Subject: Mars rover prototype for our student team

Hello,

We are a university robotics club and need one Mars rover prototype this year, a radio-controlled wheeled vehicle for practice in our Mars yard. Instruments will follow later, so for now we need the vehicle itself, ready to carry 10 kg on its deck. Our modules bolt down with M4 screws in rows at 64 mm pitch.

The yard is dry sand, dust and loose rock. The rover should do at least 0.5 m/s on the flat and climb a 20 degree slope with its payload. It has to take a 60 mm stone under one wheel with the other wheels still on the ground, and pass over a 200 mm stone between the wheels. The gaps between rocks are tight, so it must turn on the spot and also drive out sideways.

Two students carry it, so keep it under 40 kg without payload. It must fit an 800 mm door and a crate 1.1 m long inside. Our chargers are for 25.9 V lithium packs. Please plan for one hour of driving at an average of 220 W.

Anyone standing beside it must be able to stop all motion with one push while the computer stays on. Once stopped, it must not run away down the slope.

We take one small box of spares to the yard, so the parts of one wheel station should fit all the others.

Our student metal workshop will build it. Nobody there is qualified to weld aluminium, and we can't make tooling for a single rover.

Regards,
The rover team

---

**What 40 kg on sand asks of each wheel**

I plan for a 30 kg rover with 10 kg on deck: 392 N, or 98 N a wheel on four wheels. A 20 degree slope needs 392 × sin 20° = 134 N. Sand drag at 0.15 of the load adds 55 N. Shared by four 203 mm wheels, that is 47 N × 0.1015 m = 4.8 N m each. Pulling a wheel straight up a 60 mm stone needs 98 N × 93 mm = 9.1 N m for a moment.

Turning a wheel on the spot also costs torque. The tread is 102 mm wide and its middle lies 22 mm outboard of the steering axis, so the mean scrub radius is 30 mm. At a grip of 0.8 this gives 98 × 0.8 × 0.030 = 2.4 N m.

**Four legs that steer and spring**

Skid steering is simplest, but it can't drive sideways, so every wheel must steer. A rigid four-wheel frame would lift a wheel on the 60 mm stone. Six wheels on rockers would climb well, but two more stations add 3.5 kg in tyres, motors and servos alone. I choose four sprung, steered and driven corners.

The steering axes stand 492 mm apart across and 766 mm along. Turning on the spot needs the wheels at atan(383/246) = 57 degrees and driving sideways needs 90. The steering works to 90 degrees each way, with hard stops at 95.

**Keeping the steering axis upright**

A single swing arm would tilt the steering axis by as much as it swings. Two levels of equal links, 57 mm apart, keep it upright. The links are 165 mm long and point 45 degrees outward. They swing 10 degrees down and 16 up, which gives 165 × (sin 10° + sin 16°) = 74 mm of wheel travel.

The shock stands on the lower links, 103 mm from the inner pivot. Its 5 N/mm spring is fitted 19 mm short, so it pushes 95 N. With leverages of 0.57 in front and 0.61 behind, the four springs hold 2 × (54 + 58) = 224 N at level, or 23 kg. The sprung body is about 16 kg empty and 26 kg loaded, so it rides a little high or a little low. A 60 mm stone under one wheel moves each spring corner by a quarter of that, 15 mm, and changes its load by about 26 N. All four wheels stay loaded.

The links are 6061 plate, 19 × 6.35 mm, with flanged bushes turning on steel sleeves. An M6 screw clamps each sleeve to metal. The printed PETG forks round the eyes only guard them and keep them on, since plastic under a clamped screw creeps loose.

**Steering with a small servo**

The servo gives 3.4 N m at stall, but only about 1.1 N m continuously. Set directly on the steering axis it would reach 2.4 N m only near stall, and would block the way for wires. So it sits in the leg, and its 17-tooth pinion walks round a fixed 85-tooth gear. The 5:1 ratio gives 5.5 N m rated and about 16 N m peak.

The spindle is hollow, 15 mm outside with an 8 mm bore. At peak drive the ground pushes with 12 / 0.1015 = 118 N, 275 mm below the lower bearing. That is 32 N m over a section modulus of 304 mm³, or 107 MPa before any shock, so it is 42CrMo4 and has no step there. The upper bearing locates it axially and the lower one lets it float.

**A hub that spares the gearhead**

The drive is a 42 mm planetary gear motor: 5 N m rated, 12 N m peak, 60 rpm. On a 203 mm wheel that is 0.64 m/s. Fixing the wheel to the 8 mm motor shaft would put a side load of 78 N × 0.1015 m = 8 N m on it, 158 MPa in bending, and load the gearhead's own bearings as well. Instead a steel axle runs in two 6903 bearings, and the motor's flatted shaft only turns it.

Two 7.94 mm plates form the leg. They pass over the tyre, run down inboard of it and enter the hollow wheel, so the load sits almost over the inner bearing. The plates stand 44.45 mm apart, which lets the 42 mm motor lie between them.

Each wheel carries three solid wheelchair tyres on printed rims. Six aluminium tubes line the rims up and take the load of the tie bolts.

**A body without welds**

Floor, deck and 15 walls are laser-cut 6061, drilled and tapped, then screwed into a box 131 mm high between plates. Laser cutting needs no tooling for one rover. Wall tabs in floor notches set the positions. A milled post at each of the four corners takes the links and is screwed to floor and deck. The deck has 4.5 mm holes in rows at 64 mm pitch. Bearing seats are milled or turned, and forks, rims and battery tray are printed.

**Power and the stop**

220 W for one hour at 25.9 V is 8.5 Ah, so I take a 10 Ah pack. It feeds a 40 A breaker, then a 60 A contactor, then a fused backplane. Two drive boards and two regulator boards follow; a third regulator and the control board are fed from ahead of the contactor. Two mushroom buttons on top of a clear box lie in series with the contactor's coil. Either cuts all eight motors and shorts the drive motors, while the computer keeps its own fused supply.

**Wires past moving joints**

Motor wires follow the upper links. On two corners they go down through the spindle, and on the other two they loop round the steering unit. Servo leads always use the spindle. Encoder cables leave through grommets in the floor and are clipped up under it. On every corner a 330 mm loop between clips allows for full steering and droop.

**Building and servicing it**

The walls go onto the floor first, then boards and battery. Each corner is built on the bench and screwed to the floor by its post. The deck closes the box, and the shocks drop in through its notches. The switch box and the regulator boards come last. Three screws free a wheel. The battery lifts out once its bar is off.

**Check against the brief**

- Radio control: not shown yet. The computer has a radio, but the hand controller, its range and a stop on lost signal have to be worked out.
- Payload of 10 kg and M4 rows at 64 mm: met. Even with all 98 N in the middle of the deck strip ahead of the cross bay, 372 mm free, 98 N × 0.372 m / 4 = 9.1 N m over 121 mm³ is 75 MPa, against a yield of 240.
- Mass under 40 kg: met on estimate. I expect 30 kg, but it could reach 34 kg; to be weighed.
- 800 mm door: met, 646 mm wide with wheels straight and 695 mm with them sideways.
- 1.1 m crate: met, 969 mm with wheels straight.
- 0.5 m/s: met, 0.64 m/s.
- 20 degree slope: to be tested. At 30 kg it needs 4.8 N m against 5 rated, but at 34 kg 5.3 N m, which is short-time duty: the motor's maker must say for how long, or a stronger gear motor is needed. Grip is open too.
- 60 mm stone: travel and torque suffice, with 15 mm a corner against about 19 mm of droop left when empty, and 10 N m at 34 kg plus payload against 12 peak; the climb is to be tested.
- 200 mm stone between the wheels: met at ride height; with the links swung fully up, missed by estimate. The floor is 284 mm up, and the encoder cables are held above 240 mm there; loose, their slack would hang to about 60 mm. The motors alone leave 2 × (246 − 131) = 230 mm. Straight plugs would bow the cables inward and leave about 160 mm, so angled ones, 6.5 mm deep, lead them up close to the motors' ends and leave 2 × (246 − 137) = 218 mm. Links swung fully up bring each steering axis 165 × (1 − cos 16°) × sin 45° = 4.5 mm inward, which leaves 209 mm. They also let the body down by 165 × sin 16° = 45 mm, which leaves 239 mm under the floor, but the cables may then hang as low as 195 mm and touch the stone. At peak torque the front legs may sway in by another 7 mm each and leave a width of 195 mm. Before release each encoder cable needs one more clip close under the floor, and the links need a cross brace, whose way past the shock has to be worked out; then both are to be tested.
- Turning on the spot and driving sideways: met, 57 and 90 degrees with the stops at 95, and 2.4 N m against 5.5 rated.
- One hour at 220 W: met with a new pack, whose 259 Wh give 1.18 h; an aged or cold one may fall short, so replace it once a full charge gives under 220 Wh. With all four motors at rated torque they draw 290 W, and it lasts under an hour.
- 25.9 V pack, no welds, no moulds or dies: met.
- One push to stop, with the computer on: met on the flat; on a slope it still creeps.
- No runaway: missed. There are no friction brakes, so the stopped rover creeps, by estimate under 0.1 m/s. To be tested. Before the rover is released, each wheel needs a spring-applied brake that only a live stop circuit opens; at 34 kg plus payload the slope turns each wheel with 148 N × 0.1015 m / 4 = 3.8 N m, and the brake needs twice that, 7.6 N m at the wheel, to stop a rolling rover as well. Its place has to be worked out, since behind the motor it would narrow the way for the stone.
- Dust: partly missed. The ball bearings are sealed, but link bushes, boards and steering gears are open until covers are made. How these let the wires move and the boards shed their heat has to be worked out.
- Shared spares: partly missed. The rear towers stand further out, so front and rear shocks differ in length. The cable routes differ too, so the spare cables are cut to the longest one. The steering gear is screwed on a quarter turn round for the other diagonal. Before the deck is cut, the rear towers must move 34 mm inward to match the front. Where the regulator boards and their leads then go has to be worked out.

The wheel brakes, the dust covers, the extra cable clips, the link braces and the rear towers' new place are not in the model yet.

One more open point: the links have no cross bracing, so I expect a leg to sway about 10 mm at peak drive torque. This too is to be tested, with the brace in place.

design.py (build123d, millimetres) builds the pieces and their assembly, and ends with product, the parts list, where each made piece names the folder of its shop programs. Its other words: bodies: what moves as one, the first standing still; joins: how the copies of a body hold; joints: a tree, each at 0 in the pose drawn; flexible: thin and springy; stops: copies that meet at the end of a range; loops: pins that close a linkage; couples: gears, screws, belts and cables; rolls: how it runs on the floor; springs: their two ends; cables: drawn only; order: each copy with the way it comes from, and how far; show: about six seconds of the product at work; along: threaded on before the wire is fixed; carries: the load of its use; yearly: how many are made in a year; spec: the ratings, loads, sizes and flows of such a product; drives: what moves each axis; tools: tool points with their payload. Part 1 of 3:

FILE: design.py
"""Student Mars rover: an open plate body on four sprung, steered and driven corner modules."""

import math
from collections import defaultdict
from contextlib import contextmanager
from typing import NamedTuple

from build123d import *


# ---------------------------------------------------------------- body; the front is -y, the rover's left is +x
PLATE = 6.35  # deck, walls, links and wheel discs
FLOOR_T = 4.76
FLOOR_Z = 284  # underside of the body
DECK_Z = 426  # top of the deck
WALL_Z = FLOOR_Z + FLOOR_T
WALL_H = DECK_Z - PLATE - WALL_Z
NOSE_X, MAIN_X, CROSS_X = 70, 198, 228  # middle planes of the side walls
NOSE_Y, FRONT_Y, STEP_Y, REAR_Y, TAIL_Y = -338, -210, 73, 213, 434  # middle planes of the cross walls
STEP_X, STEP_POST, STEP_SILL = 150, 45, 20  # the step wall: inner end, width of its full-height part, height of its sill
WINDOW_Z, WINDOW_CORNER = (308, 400), 8
CORNER_SCREW_Z = (338, 370)
TAB, TAB_PLAY = 24, 0.4  # each wall stands in a notch of the floor
DECK_EDGE = [(105, -407, 55), (220, -218, 70), (247, 60, 200), (247, 238, 40), (112, 447, 25)]  # x, y, corner radius
CROSS_BAY = (-221, 221, 80, 206)  # openings of the deck: x0, x1, y0, y1
CENTRE_BAY = (-63, 63, -331, 55)
SIDE_BAY = (108, 191, -203, 55)
TRAY_BAY = (-59, 59, 232, 425)
GRID = 64  # pitch of the module holes
GRID_X, GRID_Y = (78, 94, 207), 24  # columns along the main bay, and their first hole
GRID_ROWS = (64, 222)  # rows beside the cross bay
GRID_NOTCH = 5  # each module hole has a half-round notch in the bay's edge beside it
STRIP_X, STRIP_Y, CROSS_STRIP_X = (68, 103), (45, -8, -72, -137), (32, 160)  # small holes along the edges of the strips between the bays
RIM_ROWS = [((0, -402), (62, -402), 4), ((127, -360), (138, -342), 2), ((217, -185), (240, 45), 12), ((242, 66), (242, 230), 9),
            ((231, 253), (220, 270), 2), ((0, 442), (82, 442), 5)]  # holes for a skirt: first, last, count
HARNESS_HOLE = 14  # cable exits in the floor; the plug at the board's end of an encoder cable passes
HARNESS = {"front right": (-78, -172), "front left": (78, -172), "rear right": (-214, 165), "rear left": (214, 165)}
LEAD_CLIPS, STANDOFF_L = [(46, -146), (46, 60)], 25  # they carry the battery leads over the boards
CLIP_BAND, CLIP_SHEET, CLIP_REACH = 9, 0.8, 5.1  # P-clips: width, thickness, from the screw to the bundle
FLOOR_WINDOWS = [(-190, -14, 97, 187), (14, 190, 97, 187), (-82, 82, -132, 48), (-170, -131, -184, 38), (131, 170, -184, 38), (-46, 46, 257, 400), (-52, 52, -242, -188)]
EAR_HALF, EAR_LONG, EAR_CLIP = 24, 110, -192  # the floor reaches out under each pivot post, where a clip can hold the encoder cable

# ---------------------------------------------------------------- suspension; u runs outward from the steering axis, w across
AXIS_X, AXIS_Y = 246, 383
LINK_L, LINK_W, LINK_IN = 165, 19, 27  # between the pivots; width; inner face from the middle
LOWER_Z, LEVELS = 322, 57.15
PIVOT_Z = (LOWER_Z, LOWER_Z + LEVELS)
DROOP, BUMP = -10, 16
CHANNEL, CHANNEL_WALL, CHANNEL_TOP = 38.1, 2.3, 398
PATTERN_PITCH, PATTERN_BORE, PATTERN_HOLE, PATTERN_R = 19.05, 12.7, 3.6, 9.78  # hole pattern of 1.5 inch robot channel
BLOCK_IN, BLOCK_OUT, BLOCK_H, BLOCK_T = 19, 18, 38, 24  # pivot block: toward the link, away from it, height, thickness
BLOCK_PIN, SPRING_PIN, SPRING_PIN_IN = (12, 14), (3, 10), 4  # two spring pins keep a block from turning: their place, size and depth in the metal
EYE_D, BUSH_D, BUSH_L, BUSH_FLANGE, FORK_PLAY = 24, 12, 9, (18, 1), 0.25  # a link's eye and its bush
TIE_U, TIE_BUNDLE = -90, 6  # a cable tie holds the wires on an upper link
PIVOT_D, PIVOT_L, PIVOT_BORE, PIVOT_PLAY, PIVOT_EDGE = 10, 19, 6.4, 0.1, 0.4  # each eye turns on a steel sleeve, which an M6 screw clamps to the metal
PIVOT_PILOT, PIVOT_FLANGE, PIVOT_COLLAR, PIVOT_WASHER = (9, 2), (22, 2.5), 16, (12, 1.6)
PIVOT_FIT, PILOT_FIT = PIVOT_D - 0.02, PIVOT_PILOT[0] + 0.03  # f7 in the bush; pressed into its reamed hole
PIVOT_STEP = LINK_IN - CHANNEL / 2 - BUSH_FLANGE[1] - PIVOT_PLAY
POST_T, POST_SCREW = 31.75, 10  # pivot post
POST_WINDOWS, POST_WINDOW_W, POST_WINDOW_R = [(62, 40), (106, 16)], 24, 6  # height above the floor plate and length of each
SHOCK_U, SHOCK_Z = -62, 490  # lower eye on the link; height of the top eye
TOWER_U = {"Front": -135, "Rear": -101}
TOWER_W, TOWER_T, TOWER_IN, TOWER_BOLT = 19, 9.53, 22.5, 13
NOTCH_W, NOTCH_U = 40, {"Front": -132, "Rear": -110}
BRACKET_W, BRACKET_H, BRACKET_FOOT, BRACKET_T = 40, 22, 25, 2.66
BRACKET_PITCH, BRACKET_SCREW = 20, 15.5
PIN_D, PIN_L, PIN_EDGE = 5.96, 71, 0.4
CLIP_GROOVE, CLIP_SLOT, CLIP_T = 5, 0.75, 0.7  # DIN 6799 size 5
TOP_EYE_W, LOW_EYE_W = 13, 14
SLEEVE_D, SLEEVE_L, SLEEVE_BORE, SLEEVE_EDGE, SPACER_D = 8.95, 14.3, 5.2, 0.3, 14  # the lower eye's mount
SPACER_L = LINK_IN - SLEEVE_L / 2
ROD_D, ROD_HEAD, PISTON_AT = 6.35, 23, 81  # the shock's inside
RETAINER_D, RETAINER_T = 28, 3
BUFFER_GAP, BUFFER_T = 2.8, 6  # the bump buffer's two ends, from the retainer
SPRING_D, SPRING_WIRE, SPRING_COILS, SPRING_FITTED, SPRING_FREE = 26.5, 2.7, 8, 73, 92  # 5 N/mm
CLIP_W = (TOP_EYE_W / 2 + 0.1, TOWER_IN + TOWER_T + 0.15)  # inner flanks of the pin's grooves

# ---------------------------------------------------------------- steering
MODULE, GEAR_TEETH, PINION_TEETH, BACKLASH = 0.8, 85, 17, 0.06
GEAR_CENTRES = MODULE * (GEAR_TEETH + PINION_TEETH) / 2
GEAR_Z, GEAR_T, GEAR_BORE, GEAR_SPIGOT, GEAR_RING = 264, 6.35, 21, 1.5, 26
CHANNEL_Z = GEAR_Z + GEAR_T
STEER_CIRCLIP, WHEEL_CIRCLIP, CIRCLIP_SLOT = (11.5, 3.3, 1.8), (16.2, 3.8, 2.3), 1.1  # DIN 471: groove, lug, back
BORE_CIRCLIP, BORE_GROOVE = (4.4, 2.6, 1.2), (25.2, 1.3, 1.8)  # DIN 472 size 24: lug, back, thickness; its groove's diameter, width and edge
PILLOW_L, PILLOW_W, PILLOW_TOP, PILLOW_SCREW, PILLOW_CORNER = CHANNEL - 2 * CHANNEL_WALL, 33.2, 355, 13, 1.5


class Pillow(NamedTuple):
    """A bearing block in the upright; its seat opens downward."""
    z: float
    thick: float
    bearing: tuple  # bore, outside, width
    sunk: float  # from the block's underside to the bearing
    bore: float  # of its shoulder
    screws: float  # height of those that hold it in the channel

    @property
    def seat(self):
        """Diameter, N7, and depth."""
        return self.bearing[1] - 0.02, self.sunk + self.bearing[2]


LOWER_PILLOW = Pillow(CHANNEL_Z, 15, (15, 28, 7), GEAR_SPIGOT, 25, 11.5)  # 6902, in which the spindle floats
UPPER_PILLOW = Pillow(PILLOW_TOP - 11, 11, (12, 24, 6), sum(BORE_GROOVE[1:]), 21, 5.5)  # 6901, which holds the leg both ways
PILLOWS = (LOWER_PILLOW, UPPER_PILLOW)
SPINDLE_BORE, SPINDLE_FILLET, SPINDLE_FLANGE, SPINDLE_FLANGE_T, SPINDLE_SPIGOT, SPINDLE_PCD = 8, 2, 34, 4, (12, 6), 26
SPINDLE_FIT, SPINDLE_NECK = [p.bearing[0] - 0.01 for p in PILLOWS]  # g6: the load stands still on the inner rings, and the leg draws out by hand
SERVO_L, SERVO_W, SERVO_EARS, SERVO_EAR_T, SERVO_UP, SERVO_DOWN, SERVO_AXIS = 40.4, 20, 54.5, 2.5, 10, 26.7, 10.1  # standard servo case
SERVO_HOLES, SERVO_HOLE, SERVO_COLLAR, SERVO_SINK = (49.5, 10), 4.4, 1.6, 6
SERVO_PLAY, SERVO_BOOT = 0.2, (2.5, 4.4, 3.7)  # its case in the head's window, which sets the mesh; the lead's boot: length, width, height above the bottom
SPLINE_D, SPLINE_ROOT, SPLINE_TEETH, SPLINE_H, SPLINE_PLAY = 5.9, 5.3, 25, 3.8, 0.04  # standard 25-tooth servo spline
STEER_RANGE, STEER_STOP = 90, 95  # in use; where a pin in the leg head meets one of two under the gear
STOP_PIN, STOP_PIN_IN, STOP_LUG_L, STOP_ANGLE = (4, 12), 7, 10, 142
STOP_HOLE = STOP_PIN[0] - 0.025  # reamed undersize, for the press
STOP_LUGS = [STOP_ANGLE + s * (STEER_STOP + 2 * math.degrees(math.asin(STOP_PIN[0] / 2 / GEAR_RING))) for s in (-1, 1)]

# ---------------------------------------------------------------- leg; x runs outward along the axle from the steering axis
TYRE_D, TYRE_PITCH, TYRE_SEAT, WHEEL_X = 203, 34, 139, 22
AXLE_Z = TYRE_D / 2
LEG_TOP, BEAM, LEG_GAP, LEG_T = 258, 24, 44.45, 7.94
LEG_NOSE, LEG_BACK, LEG_THROAT = 23, -113, -77
HEAD_FROM, HEAD_TO = -110, 22
HEAD_SCREWS = [(15, 246), (-10, 246), (-103, 249)]
TRUSS = [(-16, 237.5), (-30, 254.5), (-44, 237.5), (-60, 254.5), (-78, 237.5), (-95, 254.5), (-109.5, 231), (-80.5, 212), (-109.5, 194),
         (-82, 174), (-108, 158), (-71, 146), (-92, 129), (-54, 119), (-70, 88), (-36, 84)]  # nodes of the zigzag
TRUSS_WEB, TRUSS_R = 5, 2.4
MOTOR_X, MOTOR_D, GEARHEAD_L, CAN_L, CAP_D, CAP_L = 5, 42, 50, 67, 37.6, 14  # standard 42 mm planetary gear motor
MOTOR_BOSS, MOTOR_PCD, MOTOR_SHAFT, MOTOR_SHAFT_L, SHAFT_FLAT, FLAT_L = 25, 32, 8, 22, 7, 16  # its face
ENCODER_PLUG = (-8.4, 4.5)  # on the cap: from the axis, and how far it stands out
ENCODER_ELBOW = (19, 10, 6.5, 3)  # the angled plug on it: width, height, depth behind the socket, grip over it
MOTOR_PLATE_T, COVER_T, SPIGOT_PLAY = 4, 4.75, 0.03  # the rest of each plate's thickness is a spigot in the housing; the hub's inside
HOUSING_L, HOUSING_H, HOUSING_RECESS, HOUSING_LIP = 46, 41.275, (8.5, 2.5), (28, 11.5)
HOUSING_X = MOTOR_X + MOTOR_PLATE_T
HOUSING_CORNER, HOUSING_SIDE = (18, 17), ((18, 32), 15)
WHEEL_BEARING, BEARING_FLOAT = (17, 30, 7), 0.1  # 6903
COVER_X = HOUSING_X + HOUSING_L
AXLE_STEP = COVER_X - (PLATE - COVER_T) - BEARING_FLOAT
WHEEL_BEARING_X = (HOUSING_X + HOUSING_LIP[1], AXLE_STEP - WHEEL_BEARING[2])
RING_SPACER = (20, 17.2, WHEEL_BEARING_X[1] - WHEEL_BEARING_X[0] - WHEEL_BEARING[2])  # outside, bore, length
RING_COLLAR = (29.4, 1.5, 4.5)  # diameter, from, to
AXLE_FIT = WHEEL_BEARING[0] + 0.01  # m5
SEAL = (20, 26, 4)
AXLE_FROM, SOCKET_L, HUB_D, HUB_T, HUB_PILOT, HUB_PCD = 10.5, 17.5, 52, 5, 24, 42
SET_SCREW_X, SET_SCREW_L, KEY_HOLE = 15, 5, 6  # an M5 set screw clamps the shaft's flat; its key passes a hole under the housing
RIM_HALF, RIM_WALL, RIM_WEB, RIM_WEB_T, RIM_SQUEEZE = 46, 4, 88, 2.4, 1  # the rims stretch the tyres, which so carry five times the peak torque
DISC_X = WHEEL_X + RIM_HALF
DISC_D, DISC_SPOKE, DISC_HUB, DISC_WINDOW, TIE_PCD = 134, 9, 29, 54, 120
RING_T, RING_BORE = 1.9, 106  # the clamp ring
TIE_TUBE, TIE_WALL, TIE_PLAY = 6.35, 0.9, 0.25  # a tube round each tie bolt dowels the rims together and takes the bolt's load
TREAD_BLOCKS = 60  # the zigzag tread as four rows of slanted notches

# ---------------------------------------------------------------- switch box, tray and boards
ACRYLIC = 5
BOX_W, BOX_L, BOX_Y, BOX_TOP = 120, 176, -240, 538
BOX_H = BOX_TOP - ACRYLIC - WALL_Z
FINGER, FINGER_Z, FINGER_PLAY = 30, (45, 130, 210), 0.3
LID_SCREW, LID_OVER, LID_NUT = 72, 2, 8.4
BOX_SCREWS = [(35, -62), (-35, -62), (35, 62), (-35, 62)]
BUTTONS, TOGGLES, BREAKER = [(-24, -53), (24, -53)], [(-27, 25), (0, 25), (27, 25)], (0, -13)  # on the lid, from its middle
BUTTON_HOLE, TOGGLE_HOLE = 22.3, 12.2  # 22 mm control device; M12 bush
STRIP_POLES, STRIP_PITCH, STRIP_AT, STRIP_SCREW = 10, 10, (-13, 460), 40
LEAD_HOLE = (-28, 434, 7)  # along the box, height, diameter
CONTACTOR_AT, CONTACTOR_FEET = (0, -20), 30
FUSE_AT, FUSE_FEET, FUSE_HOLDER, FUSE_TABS = (0, -66), 24, (36, 13, 16), 14.5  # a hand reaches it through the nose's window
BLADE, BLADE_PITCH = (5.2, 0.65, 6.5), 9.2  # ISO 8820-3 blade fuse
PUSH_TAB = (6.3, 0.8, 8)  # DIN 46244 tab for a push-on crimp
BOX_FEET = [(x + s * pitch, y) for (x, y), pitch in ((CONTACTOR_AT, CONTACTOR_FEET), (FUSE_AT, FUSE_FEET)) for s in (-1, 1)]
TRAY_W, TRAY_L, TRAY_WALL, TRAY_TAB = 116, 190, 3, (36, 16)
TRAY_Y = (TRAY_BAY[2] + TRAY_BAY[3]) / 2
BATTERY, BATTERY_PLAY, BATTERY_SOCKET, PILLAR_Y = (108, 155, 54), 1, (-24, -62, 8), 85
HANDLE_X, HANDLE = 30, (20, 1.2, 90, 26)  # the pack lifts out by two webbing loops: width, thickness, span, height
BAR_W, BAR_T, PAD_FREE, PAD_FITTED = 24, 3.04, 6.35, 4.5  # the bar squeezes a foam pad onto the battery
PILLAR_H = TRAY_WALL + BATTERY[2] + PAD_FITTED
BOARD_T, BOARD_GAP, COMPUTER_GAP = 1.6, 6, 10  # every board is screwed down on spacers
CONTROL_Y = -45
COMPUTER_AT, COMPUTER_HOLES = (-20, -50), [(x, y) for x in (-39, 19) for y in (-24.5, 24.5)]  # 58 x 49 hole pattern


class Board(NamedTuple):
    size: tuple
    holes: list
    ports: dict  # the middle of each plug
    places: list  # x, y and angle of each copy
    z: float  # the face that its spacers stand on


BOARDS = {
    "Backplane": Board((410, 120), [(x, y) for x in (-198, -66, 66, 198) for y in (-53, 53)],
                       {"in": (44, -40), "drive right": (-150, -44), "drive left": (150, -44), "servo right": (98, 40), "servo left": (128, 40), "payload": (-110, -44),
                        "coil": (-10, 40), "run right": (-92, 40), "run left": (-80, 40)},
                       [(0, 142, 0)], WALL_Z),
    "Drive board": Board((65, 248), [(x, y) for x in (-27, 27) for y in (-118, 0, 118)],
                         {"in": (0, 41), "Front motor": (13, -110), "Rear motor": (-13, 110), "Front encoder": (-22, -42), "Rear encoder": (-22, 29), "Front servo": (24, -42),
                          "Rear servo": (24, 29), "Front servo in": (11, -42), "Rear servo in": (11, 29), "bus": (-6, -36), "run": (-22, -56)},
                         [(-150.5, -74, 0), (150.5, -74, 0)], WALL_Z),
    "Control board": Board((200, 190), [(s * GRID_X[1], GRID_Y - k * GRID - CONTROL_Y) for s in (-1, 1) for k in range(3)],  # a driver reaches them through the deck's holes
                           {"in": (62, -20), "computer": (-20, -8), "bus right": (-74, -18), "bus left": (62, -42), "mode": (62, -74)},
                           [(0, CONTROL_Y, 0)], WALL_Z),
    "Regulator board": Board((68, 68), [(x, y) for x in (-29, 29) for y in (-29, 29)], {"in": (0, 27), "Front out": (-16, -28.5), "Rear out": (16, -28.5)},
                             [(108, 380, -45), (112, 280, -20), (122, 199, -20)], DECK_Z),
}


class Corner(NamedTuple):
    name: str
    end: str
    sx: int
    sy: int
    steered: float
    side: int  # of the leg, on which its motor wires are clipped
    loop: list  # the slack of those wires round the steering unit; without it they run through the spindle


CORNERS = [Corner("front right", "Front", -1, -1, 0, -1, [(34, -46, 362), (24, -86, 328), (10, -86, 278)]), Corner("front left", "Front", 1, -1, -33, -1, []),
           Corner("rear right", "Rear", -1, 1, -38, 1, [(30, 42, 352), (22, 68, 308), (34, 70, 262), (56, 56, 240)]), Corner("rear left", "Rear", 1, 1, 0, 1, [])]

UP, DOWN = (0, 0, 1), (0, 0, -1)
ON_FLOOR = (Align.CENTER, Align.CENTER, Align.MIN)
HANGING = (Align.CENTER, Align.CENTER, Align.MAX)
SIDES = (-1, 1)
PITCH = {3: 0.5, 4: 0.7, 5: 0.8, 6: 1}
CLEARANCE = {3: 3.4, 4: 4.5, 5: 5.5}


# ================================================================ frames and holes
def corner_angle(c):
    return math.degrees(math.atan2(c.sy, c.sx))


def leg_angle(c):
    return (180 if c.sx < 0 else 0) + c.steered


def straight_frame(c):
    return leg_frame(c._replace(steered=0))


def corner_frame(c):
    return Location((c.sx * AXIS_X, c.sy * AXIS_Y, 0), (0, 0, corner_angle(c)))


def leg_frame(c):
    return Location((c.sx * AXIS_X, c.sy * AXIS_Y, 0), (0, 0, leg_angle(c)))


def facing(at, z, x=None):
    return Location(Plane(origin=at, x_dir=x, z_dir=z))


def point(frame, at):
    return tuple(round(v, 4) for v in (frame * Location(tuple(at))).position)


def direction(frame, way):
    return tuple(round(b - a, 6) for a, b in zip(frame.position, (frame * Location(tuple(way))).position))


def polar(radius, count, start=0):
    return [(radius * math.cos(a), radius * math.sin(a)) for k in range(count) for a in [math.radians(start + 360 * k / count)]]


def four(x, y):
    return [(i * x, j * y) for i in SIDES for j in SIDES]


def level(points, z):
    return [(x, y, z) for x, y in points]


class Holes(NamedTuple):
    """Like holes, drilled at each point along one direction."""
    points: list
    along: tuple
    d: float
    depth: float
    tap: int = 0
    thread: float = 0
    countersink: float = 0
    reamed: bool = False


def tapped(points, along, m, thread, through=False):
    return Holes(points, along, m - PITCH[m], thread if through else thread + 3 * PITCH[m], m, thread)


def drill(*groups):
    """Takes the holes out of the piece that is being built."""
    for h in groups:
        with Locations(*[facing(p, h.along) for p in h.points]):
            if h.thread < h.depth:
                Cylinder(h.d / 2, h.depth, align=ON_FLOOR, mode=Mode.SUBTRACT)
            if h.tap:
                Cylinder(h.tap / 2, h.thread, align=ON_FLOOR, mode=Mode.SUBTRACT)
            if h.countersink:
                Cone(h.countersink / 2, h.d / 2, (h.countersink - h.d) / 2, align=ON_FLOOR, mode=Mode.SUBTRACT)


def round_corners(sketch, corners):
    """Rounds the sketch's corners, given as x, y, radius."""
    for x, y, r in corners:
        if r:
            fillet(sketch.vertices().sort_by_distance((x, y, 0))[0], r)


def opening(x0, x1, y0, y1, r=2):
    with Locations(((x0 + x1) / 2, (y0 + y1) / 2)):
        RectangleRounded(x1 - x0, y1 - y0, r, mode=Mode.SUBTRACT)


def half_section(profile, fillets=()):
    """The face that is revolved about z, from radius and height."""
    with BuildSketch(Plane.XZ) as section:
        Polygon(*profile, align=None)
        round_corners(section, fillets)
    return section.sketch


# ================================================================ body
class Wall(NamedTuple):
    """x runs along the wall from its own origin, y up from the floor."""
    x0: float
    x1: float
    windows: list  # from, to
    top: tuple  # screws from the deck
    bottom: tuple  # screws from the floor
    through: tuple  # clearance holes for the walls that butt against it; without them its ends are tapped
    places: list  # x, y and angle of each copy


def side_wall(x, y0, y1, windows, top, bottom):
    return Wall(y0 + PLATE / 2, y1 - PLATE / 2, windows, top, bottom, (), [(s * x, 0, 90) for s in SIDES])


WALLS = {
    "Cross bay wall": side_wall(CROSS_X, STEP_Y, REAR_Y, [(93, 193)], (95, 143, 191), (100, 186)),
    "Main bay wall": side_wall(MAIN_X, FRONT_Y, STEP_Y, [(-158, 42)], (-190, -137, -72, -8, 45), (-185, 50)),
    "Nose wall": side_wall(NOSE_X, NOSE_Y, FRONT_Y, [], (-310, -240), (-315, -233)),
    "Tail wall": side_wall(NOSE_X, REAR_Y, TAIL_Y, [(270, 377)], (240, 335, 410), (240, 407)),
    "Step wall": Wall(STEP_X, CROSS_X + PLATE / 2, [], (213,), (162, 218), (MAIN_X, CROSS_X), [(0, STEP_Y, 0), (0, STEP_Y, 180)]),
    "Front bulkhead": Wall(NOSE_X - PLATE / 2, MAIN_X + PLATE / 2, [(150, 178)], (85, 180), (90, 180), (NOSE_X, MAIN_X), [(0, FRONT_Y, 0), (0, FRONT_Y, 180)]),
    "End wall": Wall(-NOSE_X - PLATE / 2, NOSE_X + PLATE / 2, [(-48, 48)], (-52, 0, 52), (-50, 50), (-NOSE_X, NOSE_X), [(0, NOSE_Y, 0), (0, TAIL_Y, 0)]),
    "Rear bulkhead": Wall(-CROSS_X - PLATE / 2, CROSS_X + PLATE / 2, [(-176, -146), (-45, 45), (146, 176)], (-205, -96, -32, 32, 96, 205), (-205, -96, 96, 205),
                          (-CROSS_X, -NOSE_X, NOSE_X, CROSS_X), [(0, REAR_Y, 0)]),
}


def wall_frames(wall):
    return [Location((x, y, WALL_Z), (0, 0, a)) * Location((0, PLATE / 2, 0), (90, 0, 0)) for x, y, a in wall.places]


def wall_screws(edge):
    """Where the deck's ("top") or the floor's ("bottom") screws stand in plan."""
    return [point(at, (x, 0, PLATE / 2))[:2] for wall in WALLS.values() for at in wall_frames(wall) for x in getattr(wall, edge)]


def wall_holes(name):
    wall, mid, heights = WALLS[name], PLATE / 2, [z - WALL_Z for z in CORNER_SCREW_Z]
    holes = [tapped([(x, WALL_H, mid) for x in wall.top], (0, -1, 0), 3, 7), tapped([(x, 0, mid) for x in wall.bottom], (0, 1, 0), 3, 8.5)]
    if wall.through:
        return holes + [Holes([(x, y, PLATE) for x in wall.through for y in heights], DOWN, CLEARANCE[3], PLATE)]
    return holes + [tapped([(x, y, mid) for y in heights], (way, 0, 0), 3, 7) for x, way in ((wall.x0, 1), (wall.x1, -1))]


def make_wall(name):
    wall = WALLS[name]
    with BuildPart() as part:
        with BuildSketch() as plate:
            with Locations(((wall.x0 + wall.x1) / 2, 0)):
                Rectangle(wall.x1 - wall.x0, WALL_H, align=(Align.CENTER, Align.MIN))
                Rectangle(TAB, FLOOR_T, align=(Align.CENTER, Align.MAX))
            if name == "Step wall":
                opening(wall.x0 - 10, wall.x1 - STEP_POST, STEP_SILL, WALL_H + 10, 4)
            for a, b in wall.windows:
                c, (y0, y1) = min(WINDOW_CORNER, (b - a) / 8), [z - WALL_Z for z in WINDOW_Z]
                Polygon((a + c, y0), (b - c, y0), (b, y0 + c), (b, y1 - c), (b - c, y1), (a + c, y1), (a, y1 - c), (a, y0 + c), align=None, mode=Mode.SUBTRACT)
        extrude(amount=PLATE)
        drill(*wall_holes(name))
    return part.part


def make_cross_bay_wall():
    return make_wall("Cross bay wall")


def make_main_bay_wall():
    return make_wall("Main bay wall")


def make_nose_wall():
    return make_wall("Nose wall")


def make_tail_wall():
    return make_wall("Tail wall")


def make_step_wall():
    return make_wall("Step wall")


def make_front_bulkhead():
    return make_wall("Front bulkhead")


def make_end_wall():
    return make_wall("End wall")


def make_rear_bulkhead():
    return make_wall("Rear bulkhead")


def post_screws():
    return [point(corner_frame(c), (-LINK_L + s * POST_SCREW, 0, 0))[:2] for c in CORNERS for s in SIDES]


def bracket_screws(c):
    u = TOWER_U[c.end] - BRACKET_PITCH / 2
    return [point(corner_frame(c), (u + du, w, 0))[:2] for du, w in four(BRACKET_PITCH / 2, TOWER_IN + TOWER_T + BRACKET_SCREW)]


def board_frames(name):
    board = BOARDS[name]
    return [Location((x, y, board.z + BOARD_GAP), (0, 0, a)) for x, y, a in board.places]


def board_screws(name, at):
    """The board's screws in plan; none stands over the open cross bay."""
    spots = [point(at, (x, y, 0))[:2] for x, y in BOARDS[name].holes]
    return [p for p in spots if BOARDS[name].z == WALL_Z or p[1] > CROSS_BAY[3]]


def all_board_screws(z):
    return [p for name, board in BOARDS.items() if board.z == z for at in board_frames(name) for p in board_screws(name, at)]


def deck_holes():
    grid = [(s * x, GRID_Y - k * GRID) for s in SIDES for x in GRID_X for k in range(4)] + [(k * GRID, y) for k in range(-3, 4) for y in GRID_ROWS]
    grid += [(s * 79, y) for s in SIDES for y in (-300, -236)] + [(-79, y) for y in (264, 392)]
    strips = [(s * x, y) for s in SIDES for x in STRIP_X for y in STRIP_Y] + [(s * x, STEP_Y) for s in SIDES for x in CROSS_STRIP_X]
    rim = {(s * (a[0] + (b[0] - a[0]) * k / (n - 1)) + 0.0, a[1] + (b[1] - a[1]) * k / (n - 1)) for a, b, n in RIM_ROWS for k in range(n) for s in SIDES}
    return [Holes(level(wall_screws("top"), PLATE), DOWN, CLEARANCE[3], PLATE, countersink=6.72),
            Holes(level(post_screws(), PLATE), DOWN, CLEARANCE[5], PLATE, countersink=11.2),
            Holes(level(grid, PLATE), DOWN, CLEARANCE[4], PLATE),
            Holes(level(strips, PLATE), DOWN, CLEARANCE[3], PLATE),
            Holes(level(sorted(rim), PLATE), DOWN, 3, PLATE),
            tapped(level([p for c in CORNERS for p in bracket_screws(c)], PLATE), DOWN, 4, PLATE, through=True),
            tapped(level(all_board_screws(DECK_Z), PLATE), DOWN, 3, PLATE, through=True)]


def make_deck():
    corners = DECK_EDGE + [(-x, y, r) for x, y, r in reversed(DECK_EDGE)]
    with BuildPart() as deck:
        with BuildSketch() as plate:
            Polygon(*[c[:2] for c in corners], align=None)
            round_corners(plate, corners)
            for bay in (CROSS_BAY, CENTRE_BAY, TRAY_BAY, SIDE_BAY, (-SIDE_BAY[1], -SIDE_BAY[0], *SIDE_BAY[2:])):
                opening(*bay)
            with Locations(*[(k * GRID, y) for k in range(-3, 4) for y in CROSS_BAY[2:]],
                           *[(s * x, GRID_Y - k * GRID) for s in SIDES for x in (CENTRE_BAY[1], *SIDE_BAY[:2]) for k in range(4)]):
                Circle(GRID_NOTCH / 2, mode=Mode.SUBTRACT)
            with Locations(*[corner_frame(c) * Pos(NOTCH_U[c.end], 0) for c in CORNERS]):  # the shocks pass here
                RectangleRounded(80, NOTCH_W, 6, align=(Align.MIN, Align.CENTER), mode=Mode.SUBTRACT)
        extrude(amount=PLATE)
        drill(*deck_holes())
    return deck.part


def floor_holes():
    held = [(x, BOX_Y + y) for x, y in BOX_SCREWS + BOX_FEET] + LEAD_CLIPS + [point(corner_frame(c), (EAR_CLIP, 0, 0))[:2] for c in CORNERS]
    return [Holes(level(wall_screws("bottom"), FLOOR_T), DOWN, CLEARANCE[3], FLOOR_T),
            Holes(level(post_screws(), FLOOR_T), DOWN, CLEARANCE[5], FLOOR_T),
            tapped(level(all_board_screws(WALL_Z), FLOOR_T), DOWN, 3, FLOOR_T, through=True),
            tapped(level(held + [(0, TRAY_Y + s * PILLAR_Y) for s in SIDES], FLOOR_T), DOWN, 4, FLOOR_T, through=True)]


def make_floor():
    with BuildPart() as floor:
        with BuildSketch():
            for x, y0, y1 in ((NOSE_X, NOSE_Y, TAIL_Y), (MAIN_X, FRONT_Y, STEP_Y), (CROSS_X, STEP_Y, REAR_Y)):
                with Locations((0, (y0 + y1) / 2)):
                    Rectangle(2 * x + PLATE, y1 - y0 + PLATE)
            with Locations(*[corner_frame(c) * Pos(-LINK_L + CHANNEL / 2 + 2, 0) for c in CORNERS]):
                RectangleRounded(EAR_LONG, 2 * EAR_HALF, 6, align=(Align.MAX, Align.CENTER))
            for wall in WALLS.values():
                with Locations(*[Location((x, y, 0), (0, 0, a)) * Pos((wall.x0 + wall.x1) / 2, 0) for x, y, a in wall.places]):
                    Rectangle(TAB + TAB_PLAY, PLATE + TAB_PLAY, mode=Mode.SUBTRACT)
            for window in FLOOR_WINDOWS:
                opening(*window, r=8)
            with Locations(*HARNESS.values()):
                Circle(HARNESS_HOLE / 2, mode=Mode.SUBTRACT)
        extrude(amount=FLOOR_T)
        drill(*floor_holes())
    return floor.part


# ================================================================ suspension
def pivot_post_holes():
    """The post stands on z = 0; x points out along the links."""
    heights, holes = [z - WALL_Z for z in PIVOT_Z], []
    for s in SIDES:
        holes += [Holes([(0, s * CHANNEL / 2, z) for z in heights], (0, -s, 0), 6 - PITCH[6], CHANNEL / 2, 6, 16),
                  Holes([(-BLOCK_PIN[0], s * CHANNEL / 2, z + k * BLOCK_PIN[1]) for z in heights for k in SIDES], (0, -s, 0), SPRING_PIN[0], SPRING_PIN_IN + 0.5)]
    ends = [(s * POST_SCREW, 0) for s in SIDES]
    return holes + [tapped(level(ends, WALL_H), DOWN, 5, 11), tapped(level(ends, 0), UP, 5, 11)]


PILOT_SEAT = PIVOT_PILOT[1] + 0.5


def make_pivot_post():
    with BuildPart() as post:
        with BuildSketch():
            Rectangle(POST_T, CHANNEL)
        extrude(amount=WALL_H)
        with BuildSketch(Plane.YZ):
            for z, length in POST_WINDOWS:
                with Locations((0, z)):
                    RectangleRounded(POST_WINDOW_W, length, POST_WINDOW_R)
        extrude(amount=POST_T, both=True, mode=Mode.SUBTRACT)
        drill(*[Holes([(0, s * CHANNEL / 2, z - WALL_Z) for z in PIVOT_Z], (0, -s, 0), PIVOT_PILOT[0], PILOT_SEAT) for s in SIDES], *pivot_post_holes())
    return post.part


def make_pivot_sleeve():
    """Its flange lies on the upright or the post at z = 0; the bush's flange runs against its collar."""
    r, bore, pilot, edge = PIVOT_FIT / 2, PIVOT_BORE / 2, PILOT_FIT / 2, PIVOT_EDGE
    (flange, thick), end = PIVOT_FLANGE, -PIVOT_PILOT[1]
    with BuildPart() as sleeve:
        revolve(half_section([(bore, end), (pilot - edge, end), (pilot, end + edge), (pilot, 0), (flange / 2, 0), (flange / 2, thick), (PIVOT_COLLAR / 2, thick),
                              (PIVOT_COLLAR / 2, PIVOT_STEP), (r, PIVOT_STEP), (r, PIVOT_L - edge), (r - edge, PIVOT_L), (bore, PIVOT_L)]), Axis.Z)
    return sleeve.part


def make_pivot_block():
    """A fork that guards one link's eye and keeps it on its sleeve; it lies free under the screw's washer, so nothing clamps the plastic.

    z is the pivot, from the face that lies on the upright; the link leaves toward -x.
    """
    fork = LINK_IN - CHANNEL / 2 - BUSH_FLANGE[1] - FORK_PLAY
    cheek = fork + BUSH_L + 2 * FORK_PLAY
    with BuildPart() as block:
        with BuildSketch():
            with Locations(((BLOCK_OUT - BLOCK_IN) / 2, 0)):
                RectangleRounded(BLOCK_IN + BLOCK_OUT, BLOCK_H, 3)
        extrude(amount=fork)
        with BuildSketch(Plane.XY.offset(fork)) as outer:
            Rectangle(BLOCK_OUT, BLOCK_H, align=(Align.MIN, Align.CENTER))
            fillet(outer.vertices().group_by(Axis.X)[-1], 3)
            with BuildLine():
                ThreePointArc((0, BLOCK_H / 2), (-BLOCK_IN, 0), (0, -BLOCK_H / 2))
                Line((0, -BLOCK_H / 2), (0, BLOCK_H / 2))
            make_face()
        extrude(amount=BLOCK_T - fork)
        chamfer(block.edges().group_by(Axis.Z)[-1], 0.8)
        with BuildSketch(Plane.XY.offset(fork)):
            Rectangle(BLOCK_IN + 1, BLOCK_H + 2, align=(Align.MAX, Align.CENTER))
            Circle(EYE_D / 2 + 1)
        extrude(amount=cheek - fork, mode=Mode.SUBTRACT)
        steps = [(PIVOT_FLANGE[0], PIVOT_FLANGE[1] + FORK_PLAY), (PIVOT_COLLAR, fork), (PIVOT_D, BLOCK_T)]
        drill(*[Holes([(0, 0, 0)], UP, d + 2 * FORK_PLAY, depth) for d, depth in steps],
              Holes([(0, 0, BLOCK_T)], DOWN, PIVOT_WASHER[0] + 2 * FORK_PLAY, BLOCK_T - PIVOT_L + PIVOT_PLAY),
              Holes([(BLOCK_PIN[0], s * BLOCK_PIN[1], 0) for s in SIDES], UP, SPRING_PIN[0] + 2 * FORK_PLAY, BLOCK_T))
    return block.part


def link_holes(lower):
    eyes = [Holes([(0, 0, 0), (-LINK_L, 0, 0)], UP, BUSH_D, PLATE, countersink=BUSH_D + 2 * BUSH_FLANGE[1], reamed=True)]  # H7 seats of the bushes, which are sold oversize
    return eyes + [Holes([(SHOCK_U, 0, PLATE)], DOWN, CLEARANCE[5], PLATE, countersink=11.2)] * lower


def make_link(lower):
    with BuildPart() as link:
        with BuildSketch() as outline:
            Rectangle(LINK_L, LINK_W, align=(Align.MAX, Align.CENTER))
            with Locations((0, 0), (-LINK_L, 0)):
                Circle(EYE_D / 2)
            fillet([v for v in outline.vertices() if math.isclose(abs(v.Y), LINK_W / 2)], 6)
        extrude(amount=PLATE)
        drill(*link_holes(lower))
    return link.part


def make_upper_link():
    return make_link(False)


def make_lower_link():
    return make_link(True)


def tower_post_holes():
    return [Holes([(0, SHOCK_Z - DECK_Z, TOWER_T)], DOWN, 6, TOWER_T, reamed=True), tapped([(0, TOWER_BOLT, TOWER_T)], DOWN, 5, TOWER_T, through=True)]


def make_tower_post():
    with BuildPart() as post:
        with BuildSketch():
            Rectangle(TOWER_W, SHOCK_Z - DECK_Z, align=(Align.CENTER, Align.MIN))
            with Locations((0, SHOCK_Z - DECK_Z)):
                Circle(TOWER_W / 2)
        extrude(amount=TOWER_T)
        drill(*tower_post_holes())
    return post.part


BRACKET_FOOT_HOLES = [(s * BRACKET_PITCH / 2, BRACKET_SCREW, CLEARANCE[4]) for s in SIDES] + [(0, 12.5, 3)]  # x, from the post, diameter
BRACKET_CORNER, BRACKET_NOTCH = 4, 2.5


def make_tower_bracket():
    """An angle: its foot lies on z = 0 and points to +y, its back stands on y = 0 against the post."""
    t = BRACKET_T
    with BuildPart() as bracket:
        with BuildSketch(Plane.YZ) as section:
            Polygon((0, 0), (BRACKET_FOOT, 0), (BRACKET_FOOT, t), (t, t), (t, BRACKET_H), (0, BRACKET_H), align=None)
            round_corners(section, [(0, 0, 2 * t), (t, t, t)])
        extrude(amount=BRACKET_W / 2, both=True)
        fillet(bracket.edges().filter_by(Axis.Z).group_by(Axis.Y)[-1] + bracket.edges().filter_by(Axis.Y).group_by(Axis.Z)[-1], BRACKET_CORNER)
        drill(*[Holes([(x, y, t)], DOWN, d, t) for x, y, d in BRACKET_FOOT_HOLES + [(0, BRACKET_FOOT, 2 * BRACKET_NOTCH)]],
              Holes([(s * BRACKET_PITCH / 2, t, TOWER_BOLT) for s in SIDES], (0, -1, 0), CLEARANCE[5], t))
    return bracket.part


def make_shock_pin():
    with BuildPart() as pin:
        Cylinder(PIN_D / 2, PIN_L)
        chamfer(pin.edges().filter_by(GeomType.CIRCLE), PIN_EDGE)
        with BuildSketch(*[Plane.XY.offset(s * (w + CLIP_SLOT / 2)) for s in SIDES for w in CLIP_W]):
            Circle(PIN_D)
            Circle(CLIP_GROOVE / 2, mode=Mode.SUBTRACT)
        extrude(amount=CLIP_SLOT / 2, both=True, mode=Mode.SUBTRACT)
    return pin.part


def make_tube(outer, bore, length, edge=0.0):
    with BuildPart() as tube:
        with BuildSketch():
            Circle(outer / 2)
            Circle(bore / 2, mode=Mode.SUBTRACT)
        extrude(amount=length)
        if edge:
            chamfer(tube.edges().filter_by(GeomType.CIRCLE).group_by(SortBy.RADIUS)[-1], edge)
    return tube.part


def make_eye_sleeve():  # the lower eye turns on it
    return make_tube(SLEEVE_D, SLEEVE_BORE, SLEEVE_L, SLEEVE_EDGE)


def make_eye_spacer():
    return make_tube(SPACER_D, SLEEVE_BORE, SPACER_L, SLEEVE_EDGE)


def make_tapped_spacer():  # M5 right through
    return make_tube(SPACER_D, 5, SPACER_L, SLEEVE_EDGE)


def shock_span(end, angle):
    """From the top eye to the lower one, outward and down, with the links at that angle."""
    arm, a = LINK_L + SHOCK_U, math.radians(angle)
    return -LINK_L + arm * math.cos(a) - TOWER_U[end], SHOCK_Z - LOWER_Z - arm * math.sin(a)


def shock_length(end, angle=0):
    return math.hypot(*shock_span(end, angle))


def shock_lean(end, angle=0):
    return math.degrees(math.atan2(*shock_span(end, angle)))


def spring_seat(end):
    return shock_length(end) - ROD_HEAD - RETAINER_T - SPRING_FITTED


def make_shock_body(end):
    """From the lower eye up: cup, oil reservoir, preload collar and the tube that guides the spring."""
    seat, top = spring_seat(end), shock_length(end, BUMP) - ROD_HEAD - RETAINER_T - BUFFER_T
    cap, floor = shock_length(end, DROOP) - PISTON_AT, shock_length(end, BUMP) - PISTON_AT - 8
    with BuildPart() as body:
        revolve(half_section([(0, 6), (6.5, 6), (6.5, 10), (19, 14), (19, 19), (12, 23), (12, seat - 16), (9.5, seat - 14), (9.5, seat - 9), (15, seat - 9),
                              (15, seat), (9.5, seat), (9.5, top), (ROD_D / 2 + 0.05, top), (ROD_D / 2 + 0.05, cap), (7.5, cap), (7.5, floor), (0, floor)]), Axis.Z)
        with Locations((0, 0, seat - 4.5)):
            with PolarLocations(15.4, 12):  # grips of the collar
                Cylinder(1.5, 9, mode=Mode.SUBTRACT)
        Cylinder(9, LOW_EYE_W, rotation=(90, 0, 0))
        Cylinder(4.5, 2 * LOW_EYE_W, rotation=(90, 0, 0), mode=Mode.SUBTRACT)
    return body.part


def make_front_shock_body():
    return make_shock_body("Front")


def make_rear_shock_body():
    return make_shock_body("Rear")


def make_shock_rod():
    """From the top eye down: head, rod, bump buffer and piston."""
    r, buffer = ROD_D / 2, -ROD_HEAD - RETAINER_T
    with BuildPart() as rod:
        revolve(half_section([(0, -5), (6, -5), (7, -9), (7, -ROD_HEAD), (r, -ROD_HEAD), (r, buffer - BUFFER_GAP), (7, buffer - BUFFER_GAP), (6, buffer - BUFFER_T), (r, buffer - BUFFER_T),
                              (r, -PISTON_AT), (7.45, -PISTON_AT), (7.45, -PISTON_AT - 6), (0, -PISTON_AT - 6)]), Axis.Z)
        Cylinder(7.5, TOP_EYE_W, rotation=(90, 0, 0))
        Cylinder(3.01, 2 * TOP_EYE_W, rotation=(90, 0, 0), mode=Mode.SUBTRACT)
        drill(Holes([(7, 0, -15)], (-1, 0, 0), 4, 6))
    return rod.part


def make_rebound_knob():
    with BuildPart() as knob:
        Cylinder(5.5, 7, align=ON_FLOOR)
        fillet(knob.edges().group_by(Axis.Z)[-1], 2.5)
        Cylinder(2, 6, align=HANGING)
    return knob.part


def make_shock_spring():
    return make_tube(SPRING_D, SPRING_D - 2 * SPRING_WIRE, SPRING_FITTED)


RETAINER_SPIGOT, RETAINER_SLOT = (SPRING_D - 2 * SPRING_WIRE - 0.3, 1.2), 6.6


def make_spring_retainer():
    """A slotted disc under the rod's head; its spigot stands in the spring."""
    with BuildPart() as retainer:
        Cylinder(RETAINER_D / 2, RETAINER_T, align=ON_FLOOR)
        Cylinder(RETAINER_SPIGOT[0] / 2, RETAINER_SPIGOT[1], align=HANGING)
        with BuildSketch():
            SlotCenterPoint((RETAINER_D / 2, 0), (0, 0), RETAINER_SLOT)
        extrude(amount=2 * RETAINER_T, both=True, mode=Mode.SUBTRACT)
    return retainer.part


# ================================================================ steering
def upright_holes():
    """The channel stands on z = 0 and is open toward +x."""
    half, pivots = CHANNEL / 2, [z - CHANNEL_Z for z in PIVOT_Z]
    stations = [pivots[1] - k * PATTERN_PITCH for k in range(6)]
    pillows = [p.z + p.screws - CHANNEL_Z for p in PILLOWS]
    ring = [p for k, p in enumerate(polar(PATTERN_R, 8)) if k not in (2, 6)] + [(0, PATTERN_PITCH / 2)]
    screws = [(-half, s * PILLOW_SCREW, z) for s in SIDES for z in pillows]
    web = [(-half, y, z + dz) for z in stations for y, dz in ring + four(13.5, 5.6) if z + dz > LOWER_PILLOW.thick]
    holes = [Holes([(-half, 0, z) for z in stations[:-1]], (1, 0, 0), PATTERN_BORE, CHANNEL_WALL), Holes(screws, (1, 0, 0), CLEARANCE[3], CHANNEL_WALL),
             Holes([p for p in web if all(math.dist(p, screw) > 5.5 for screw in screws)], (1, 0, 0), PATTERN_HOLE, CHANNEL_WALL)]
    for s in SIDES:
        side = lambda points: [(x, s * half, z) for x, z in points]
        pattern = [(x, stations[-1] + 5 + dz) for x, dz in polar(PATTERN_R, 8)] + [(0, stations[-1] + 5)] + [(x, pillows[1]) for x in (-PILLOW_SCREW, -5, 5)]
        holes += [Holes(side([(0, z) for z in pivots]), (0, -s, 0), PIVOT_PILOT[0], CHANNEL_WALL, reamed=True),
                  Holes(side([(PILLOW_SCREW, z) for z in pillows]), (0, -s, 0), CLEARANCE[3], CHANNEL_WALL), Holes(side(pattern), (0, -s, 0), PATTERN_HOLE, CHANNEL_WALL),
                  Holes(side([(BLOCK_PIN[0], z + k * BLOCK_PIN[1]) for z in pivots for k in SIDES]), (0, -s, 0), SPRING_PIN[0], CHANNEL_WALL)]
    return holes


def make_upright():
    with BuildPart() as upright:
        with BuildSketch():
            Rectangle(CHANNEL, CHANNEL)
            with Locations((CHANNEL_WALL, 0)):
                Rectangle(CHANNEL, CHANNEL - 2 * CHANNEL_WALL, mode=Mode.SUBTRACT)
        extrude(amount=CHANNEL_TOP - CHANNEL_Z)
        drill(*upright_holes())
    return upright.part


def bearing_block_holes(pillow):
    """Two screws draw a block against the channel's web, which lines both seats up, and two tie the walls to it; the lower one carries the gear."""
    web = [tapped([(-PILLOW_L / 2, s * PILLOW_SCREW, pillow.screws) for s in SIDES], (1, 0, 0), 3, 7)]
    walls = [tapped([(PILLOW_SCREW, s * PILLOW_W / 2, pillow.screws)], (0, -s, 0), 3, 7) for s in SIDES]
    return web + walls + [tapped(level(four(PILLOW_SCREW, PILLOW_SCREW), 0), UP, 3, 7)] * (pillow == LOWER_PILLOW)


def make_bearing_block(pillow):
    """The bearing's seat opens at z = 0."""
    seat, depth = pillow.seat
    with BuildPart() as block:
        with BuildSketch():
            RectangleRounded(PILLOW_L, PILLOW_W, PILLOW_CORNER)
        extrude(amount=pillow.thick)
        drill(Holes([(0, 0, 0)], UP, seat, depth, countersink=seat + 0.6), Holes([(0, 0, 0)], UP, pillow.bore, pillow.thick), *bearing_block_holes(pillow))
        if pillow == UPPER_PILLOW:
            with Locations((0, 0, BORE_GROOVE[2])):
                Cylinder(BORE_GROOVE[0] / 2, BORE_GROOVE[1], align=ON_FLOOR, mode=Mode.SUBTRACT)
    return block.part


def make_lower_bearing_block():
    return make_bearing_block(LOWER_PILLOW)


def make_upper_bearing_block():
    return make_bearing_block(UPPER_PILLOW)


def spur_outline(teeth):
    """Involute teeth, 20 degrees; one is centred on +x."""
    pitch, angle = MODULE * teeth / 2, math.radians(20)
    base, tip, root = pitch * math.cos(angle), pitch + MODULE, pitch - 1.25 * MODULE
    involute = lambda a: math.tan(a) - a
    half = lambda r: (math.pi * MODULE / 2 - BACKLASH) / (2 * pitch) + involute(angle) - involute(math.acos(min(base / r, 1)))
    at = lambda r, a: (r * math.cos(a), r * math.sin(a))
    start, edges = max(base, root), []
    for k in range(teeth):
        mid = 2 * math.pi * k / teeth
        for s in SIDES:
            edges.append(Edge.make_three_point_arc(*[at(r, mid + s * half(r)) for r in (start, pitch, tip)]))
            if start > root:
                edges.append(Edge.make_line(at(root, mid + s * half(start)), at(start, mid + s * half(start))))
        edges.append(Edge.make_three_point_arc(*[at(tip, mid + s * half(tip)) for s in (-1, 0, 1)]))
        edges.append(Edge.make_line(at(root, mid + half(start)), at(root, mid + 2 * math.pi / teeth - half(start))))
    return Face(Wire(edges))


def spline_outline(play=0.0):
    return [(r / 2 * math.cos(a), r / 2 * math.sin(a)) for k in range(2 * SPLINE_TEETH)
            for r, a in [((SPLINE_ROOT if k % 2 else SPLINE_D) + play, math.pi * k / SPLINE_TEETH)]]


def on_gear_ring(angle):
    return polar(GEAR_RING, 1, angle)[0]


def steering_gear_holes():
    """x points outward along the axle when the wheel stands straight."""
    lugs = [on_gear_ring(a) for a in STOP_LUGS]
    ring = [p for p in polar(GEAR_RING, 16) if all(math.dist(p, lug) > 6 for lug in lugs)]
    return [Holes(level(polar(math.hypot(PILLOW_SCREW, PILLOW_SCREW), 4), 0), UP, CLEARANCE[3], GEAR_T, countersink=6.72), Holes(level(ring, 0), UP, PATTERN_HOLE, GEAR_T),
            Holes(level(lugs, 0), UP, STOP_HOLE, GEAR_T, reamed=True)]


def make_steering_gear():
    with BuildPart() as gear:
        extrude(spur_outline(GEAR_TEETH), GEAR_T, dir=UP)
        with Locations((0, 0, GEAR_T)):
            Cylinder(LOWER_PILLOW.bearing[1] / 2 - 0.02, GEAR_SPIGOT, align=ON_FLOOR)  # centres it, and holds the lower bearing
        Hole(GEAR_BORE / 2)
        drill(*steering_gear_holes())
    return gear.part


SPLINE_TOP = SERVO_UP + SERVO_COLLAR + SPLINE_H
PINION_SOCKET, PINION_HOLE = LEG_TOP - SERVO_SINK + SPLINE_TOP - GEAR_Z, 3.2


def make_steering_pinion():
    """Its web is screwed down on the end of the servo's spline."""
    with BuildPart() as pinion:
        extrude(spur_outline(PINION_TEETH), GEAR_T, dir=UP)
        with BuildSketch():
            Polygon(*spline_outline(SPLINE_PLAY), align=None)
        extrude(amount=PINION_SOCKET, mode=Mode.SUBTRACT)
        Hole(PINION_HOLE / 2)
    return pinion.part


SPINDLE_STEP = UPPER_PILLOW.z + UPPER_PILLOW.sunk - LEG_TOP
SPINDLE_GROOVE = SPINDLE_STEP + UPPER_PILLOW.bearing[2]
SPINDLE_TOP = SPINDLE_GROOVE + 3.5


def spindle_holes():
    return [tapped(level(polar(SPINDLE_PCD / 2, 4), 0), UP, 4, SPINDLE_FLANGE_T, through=True)]

def make_spindle():
    """Hollow, for the wires; its flange lies on the leg head at z = 0. It has no step where it bends most, at the lower bearing."""
    r, neck, bore, g, root = SPINDLE_FIT / 2, SPINDLE_NECK / 2, SPINDLE_BORE / 2, SPINDLE_GROOVE, STEER_CIRCLIP[0] / 2
    spigot, end = (SPINDLE_SPIGOT[0] - SPIGOT_PLAY) / 2, -SPINDLE_SPIGOT[1]
    with BuildPart() as spindle:
        revolve(half_section([(bore, end), (spigot - 0.5, end), (spigot, end + 0.5), (spigot, 0), (SPINDLE_FLANGE / 2, 0), (SPINDLE_FLANGE / 2, SPINDLE_FLANGE_T),
                              (r, SPINDLE_FLANGE_T), (r, SPINDLE_STEP - 0.5), (r - 0.5, SPINDLE_STEP), (neck, SPINDLE_STEP), (neck, g), (root, g), (root, g + CIRCLIP_SLOT),
                              (neck, g + CIRCLIP_SLOT), (neck, SPINDLE_TOP - 0.5), (neck - 0.5, SPINDLE_TOP), (bore, SPINDLE_TOP)], [(r, SPINDLE_FLANGE_T, SPINDLE_FILLET)]), Axis.Z)
        drill(*spindle_holes())
    return spindle.part


SERVO_MID = -GEAR_CENTRES + SERVO_AXIS - SERVO_L / 2
SERVO_SCREWS = [(SERVO_MID + x, y) for x, y in four(SERVO_HOLES[0] / 2, SERVO_HOLES[1] / 2)]
HEAD_POCKETS = [(57, 24, SERVO_SINK), (SERVO_L + SERVO_PLAY, SERVO_W + SERVO_PLAY, BEAM)]  # length, width and depth: for the servo's ears, and for its case
HEAD_POCKET_R, HEAD_COUNTERBORE = 3.2, (8, 3)
RELIEF_D, RELIEF_IN = 5, 1.2  # drilled corners of the window
LEAD_NOTCH = (6, 4.8)  # the servo's lead and its boot pass here
NOTCH_END = SERVO_MID + HEAD_POCKETS[1][0] / 2 + LEAD_NOTCH[0] - LEAD_NOTCH[1] / 2


def window_reliefs():
    length, width, _ = HEAD_POCKETS[1]
    return Holes([(SERVO_MID + x, y, -SERVO_SINK) for x, y in four(length / 2 - RELIEF_IN, width / 2 - RELIEF_IN)], DOWN, RELIEF_D, BEAM - SERVO_SINK)


def stop_pin_hole():
    return Holes(level([on_gear_ring(STOP_ANGLE)], 0), DOWN, STOP_HOLE, STOP_PIN_IN + 1, reamed=True)


def leg_head_holes():
    """The head's top is z = 0."""
    return [tapped(level(SERVO_SCREWS, -SERVO_SINK), DOWN, 3, 7), Holes(level(polar(SPINDLE_PCD / 2, 4), 0), DOWN, CLEARANCE[4], BEAM),
            Holes([(0, 0, 0)], DOWN, SPINDLE_BORE + 2, BEAM), Holes(level([(-92, -7), (-92, 7)], 0), DOWN, CLEARANCE[3], BEAM),
            *[tapped([(x, s * LEG_GAP / 2, z - LEG_TOP) for x, z in HEAD_SCREWS], (0, -s, 0), 4, 9.2) for s in SIDES]]


def make_leg_head():
    spigot, depth = SPINDLE_SPIGOT
    with BuildPart() as head:
        with BuildSketch():
            with Locations(((HEAD_FROM + HEAD_TO) / 2, 0)):
                Rectangle(HEAD_TO - HEAD_FROM, LEG_GAP)
        extrude(amount=-BEAM)
        for length, width, deep in HEAD_POCKETS:
            with BuildSketch():
                with Locations((SERVO_MID, 0)):
                    RectangleRounded(length, width, HEAD_POCKET_R)
            extrude(amount=-deep, mode=Mode.SUBTRACT)
        with BuildSketch():
            SlotCenterPoint((NOTCH_END - LEAD_NOTCH[0], 0), (NOTCH_END, 0), LEAD_NOTCH[1])
        extrude(amount=-BEAM, mode=Mode.SUBTRACT)
        drill(Holes([(0, 0, 0)], DOWN, spigot, depth + 0.5, countersink=spigot + 0.6), Holes(level(polar(SPINDLE_PCD / 2, 4), -BEAM), UP, *HEAD_COUNTERBORE),
              window_reliefs(), stop_pin_hole(), *leg_head_holes())
    return head.part


def make_servo_case():
    """The ears' underside is z = 0, the output stands on the z axis."""
    mid = SERVO_AXIS - SERVO_L / 2
    with BuildPart() as case:
        with BuildSketch(Plane.XY.offset(-SERVO_DOWN)):
            with Locations((mid, 0)):
                RectangleRounded(SERVO_L, SERVO_W, 1)
        extrude(amount=SERVO_DOWN + SERVO_UP)
        with BuildSketch():
            with Locations((mid, 0)):
                RectangleRounded(SERVO_EARS, SERVO_W, 1.6)
                with GridLocations(*SERVO_HOLES, 2, 2):
                    Circle(SERVO_HOLE / 2, mode=Mode.SUBTRACT)
        extrude(amount=SERVO_EAR_T)
        with Locations((0, 0, SERVO_UP)):
            Cylinder(6.5, SERVO_COLLAR, align=ON_FLOOR)
        with Locations(facing((SERVO_AXIS, 0, SERVO_BOOT[2] - SERVO_DOWN), (1, 0, 0))):
            Cylinder(SERVO_BOOT[1] / 2, SERVO_BOOT[0], align=ON_FLOOR)
        drill(Holes([(0, 0, SERVO_UP + SERVO_COLLAR)], DOWN, 7.1, 6))
    return case.part


def make_servo_output():
    shoulder = SPLINE_TOP - SPLINE_H
    with BuildPart() as output:
        with Locations((0, 0, shoulder)):
            Cylinder(3.5, 5.9, align=HANGING)
        with BuildSketch(Plane.XY.offset(shoulder)):
            Polygon(*spline_outline(), align=None)
        extrude(amount=SPLINE_H)
        drill(Holes([(0, 0, SPLINE_TOP)], DOWN, 3, 6.5))
    return output.part


# ================================================================ leg and hub
HOUSING_SCREWS = [(HOUSING_X + x, AXLE_Z + s * HOUSING_SIDE[1]) for x in HOUSING_SIDE[0] for s in SIDES]


def truss_window(a, b, c):
    """The triangle between three nodes, less half a web on each side."""
    sides = [math.dist(b, c), math.dist(a, c), math.dist(a, b)]
    centre = [sum(s * p[i] for s, p in zip(sides, (a, b, c))) / sum(sides) for i in (0, 1)]
    inner = abs((b[0] - a[0]) * (c[1] - a[1]) - (c[0] - a[0]) * (b[1] - a[1])) / sum(sides)
    with BuildSketch() as window:
        Polygon(*[tuple(m + (v - m) * (1 - TRUSS_WEB / 2 / inner) for v, m in zip(p, centre)) for p in (a, b, c)], align=None)
        fillet(window.vertices(), TRUSS_R)
    return window.sketch


def leg_plate_holes():
    return [Holes(level(HEAD_SCREWS + HOUSING_SCREWS, LEG_T), DOWN, CLEARANCE[4], LEG_T)]


def make_leg_plate():
    """x as on the leg, y is the height above the floor."""
    low, high, tip = AXLE_Z - HOUSING_H / 2, AXLE_Z + HOUSING_H / 2, HOUSING_X + HOUSING_L
    corners = [(LEG_NOSE, LEG_TOP, 1.5), (LEG_BACK, LEG_TOP, 11), (LEG_BACK, 160, 25), (-70, low, 14), (tip, low, 2), (tip, high, 2),
               (-52, high, 26), (LEG_THROAT, 168, 25), (LEG_THROAT, LEG_TOP - BEAM, 6), (LEG_NOSE, LEG_TOP - BEAM, 1.5)]
    with BuildPart() as plate:
        with BuildSketch() as outline:
            Polygon(*[c[:2] for c in corners], align=None)
            round_corners(outline, corners)
        extrude(amount=LEG_T, dir=UP)
        for k in range(len(TRUSS) - 2):
            extrude(truss_window(*TRUSS[k:k + 3]), LEG_T, dir=UP, mode=Mode.SUBTRACT)
        drill(*leg_plate_holes())
    return plate.part


MOTOR_SCREWS = polar(MOTOR_PCD / 2, 4, 45)
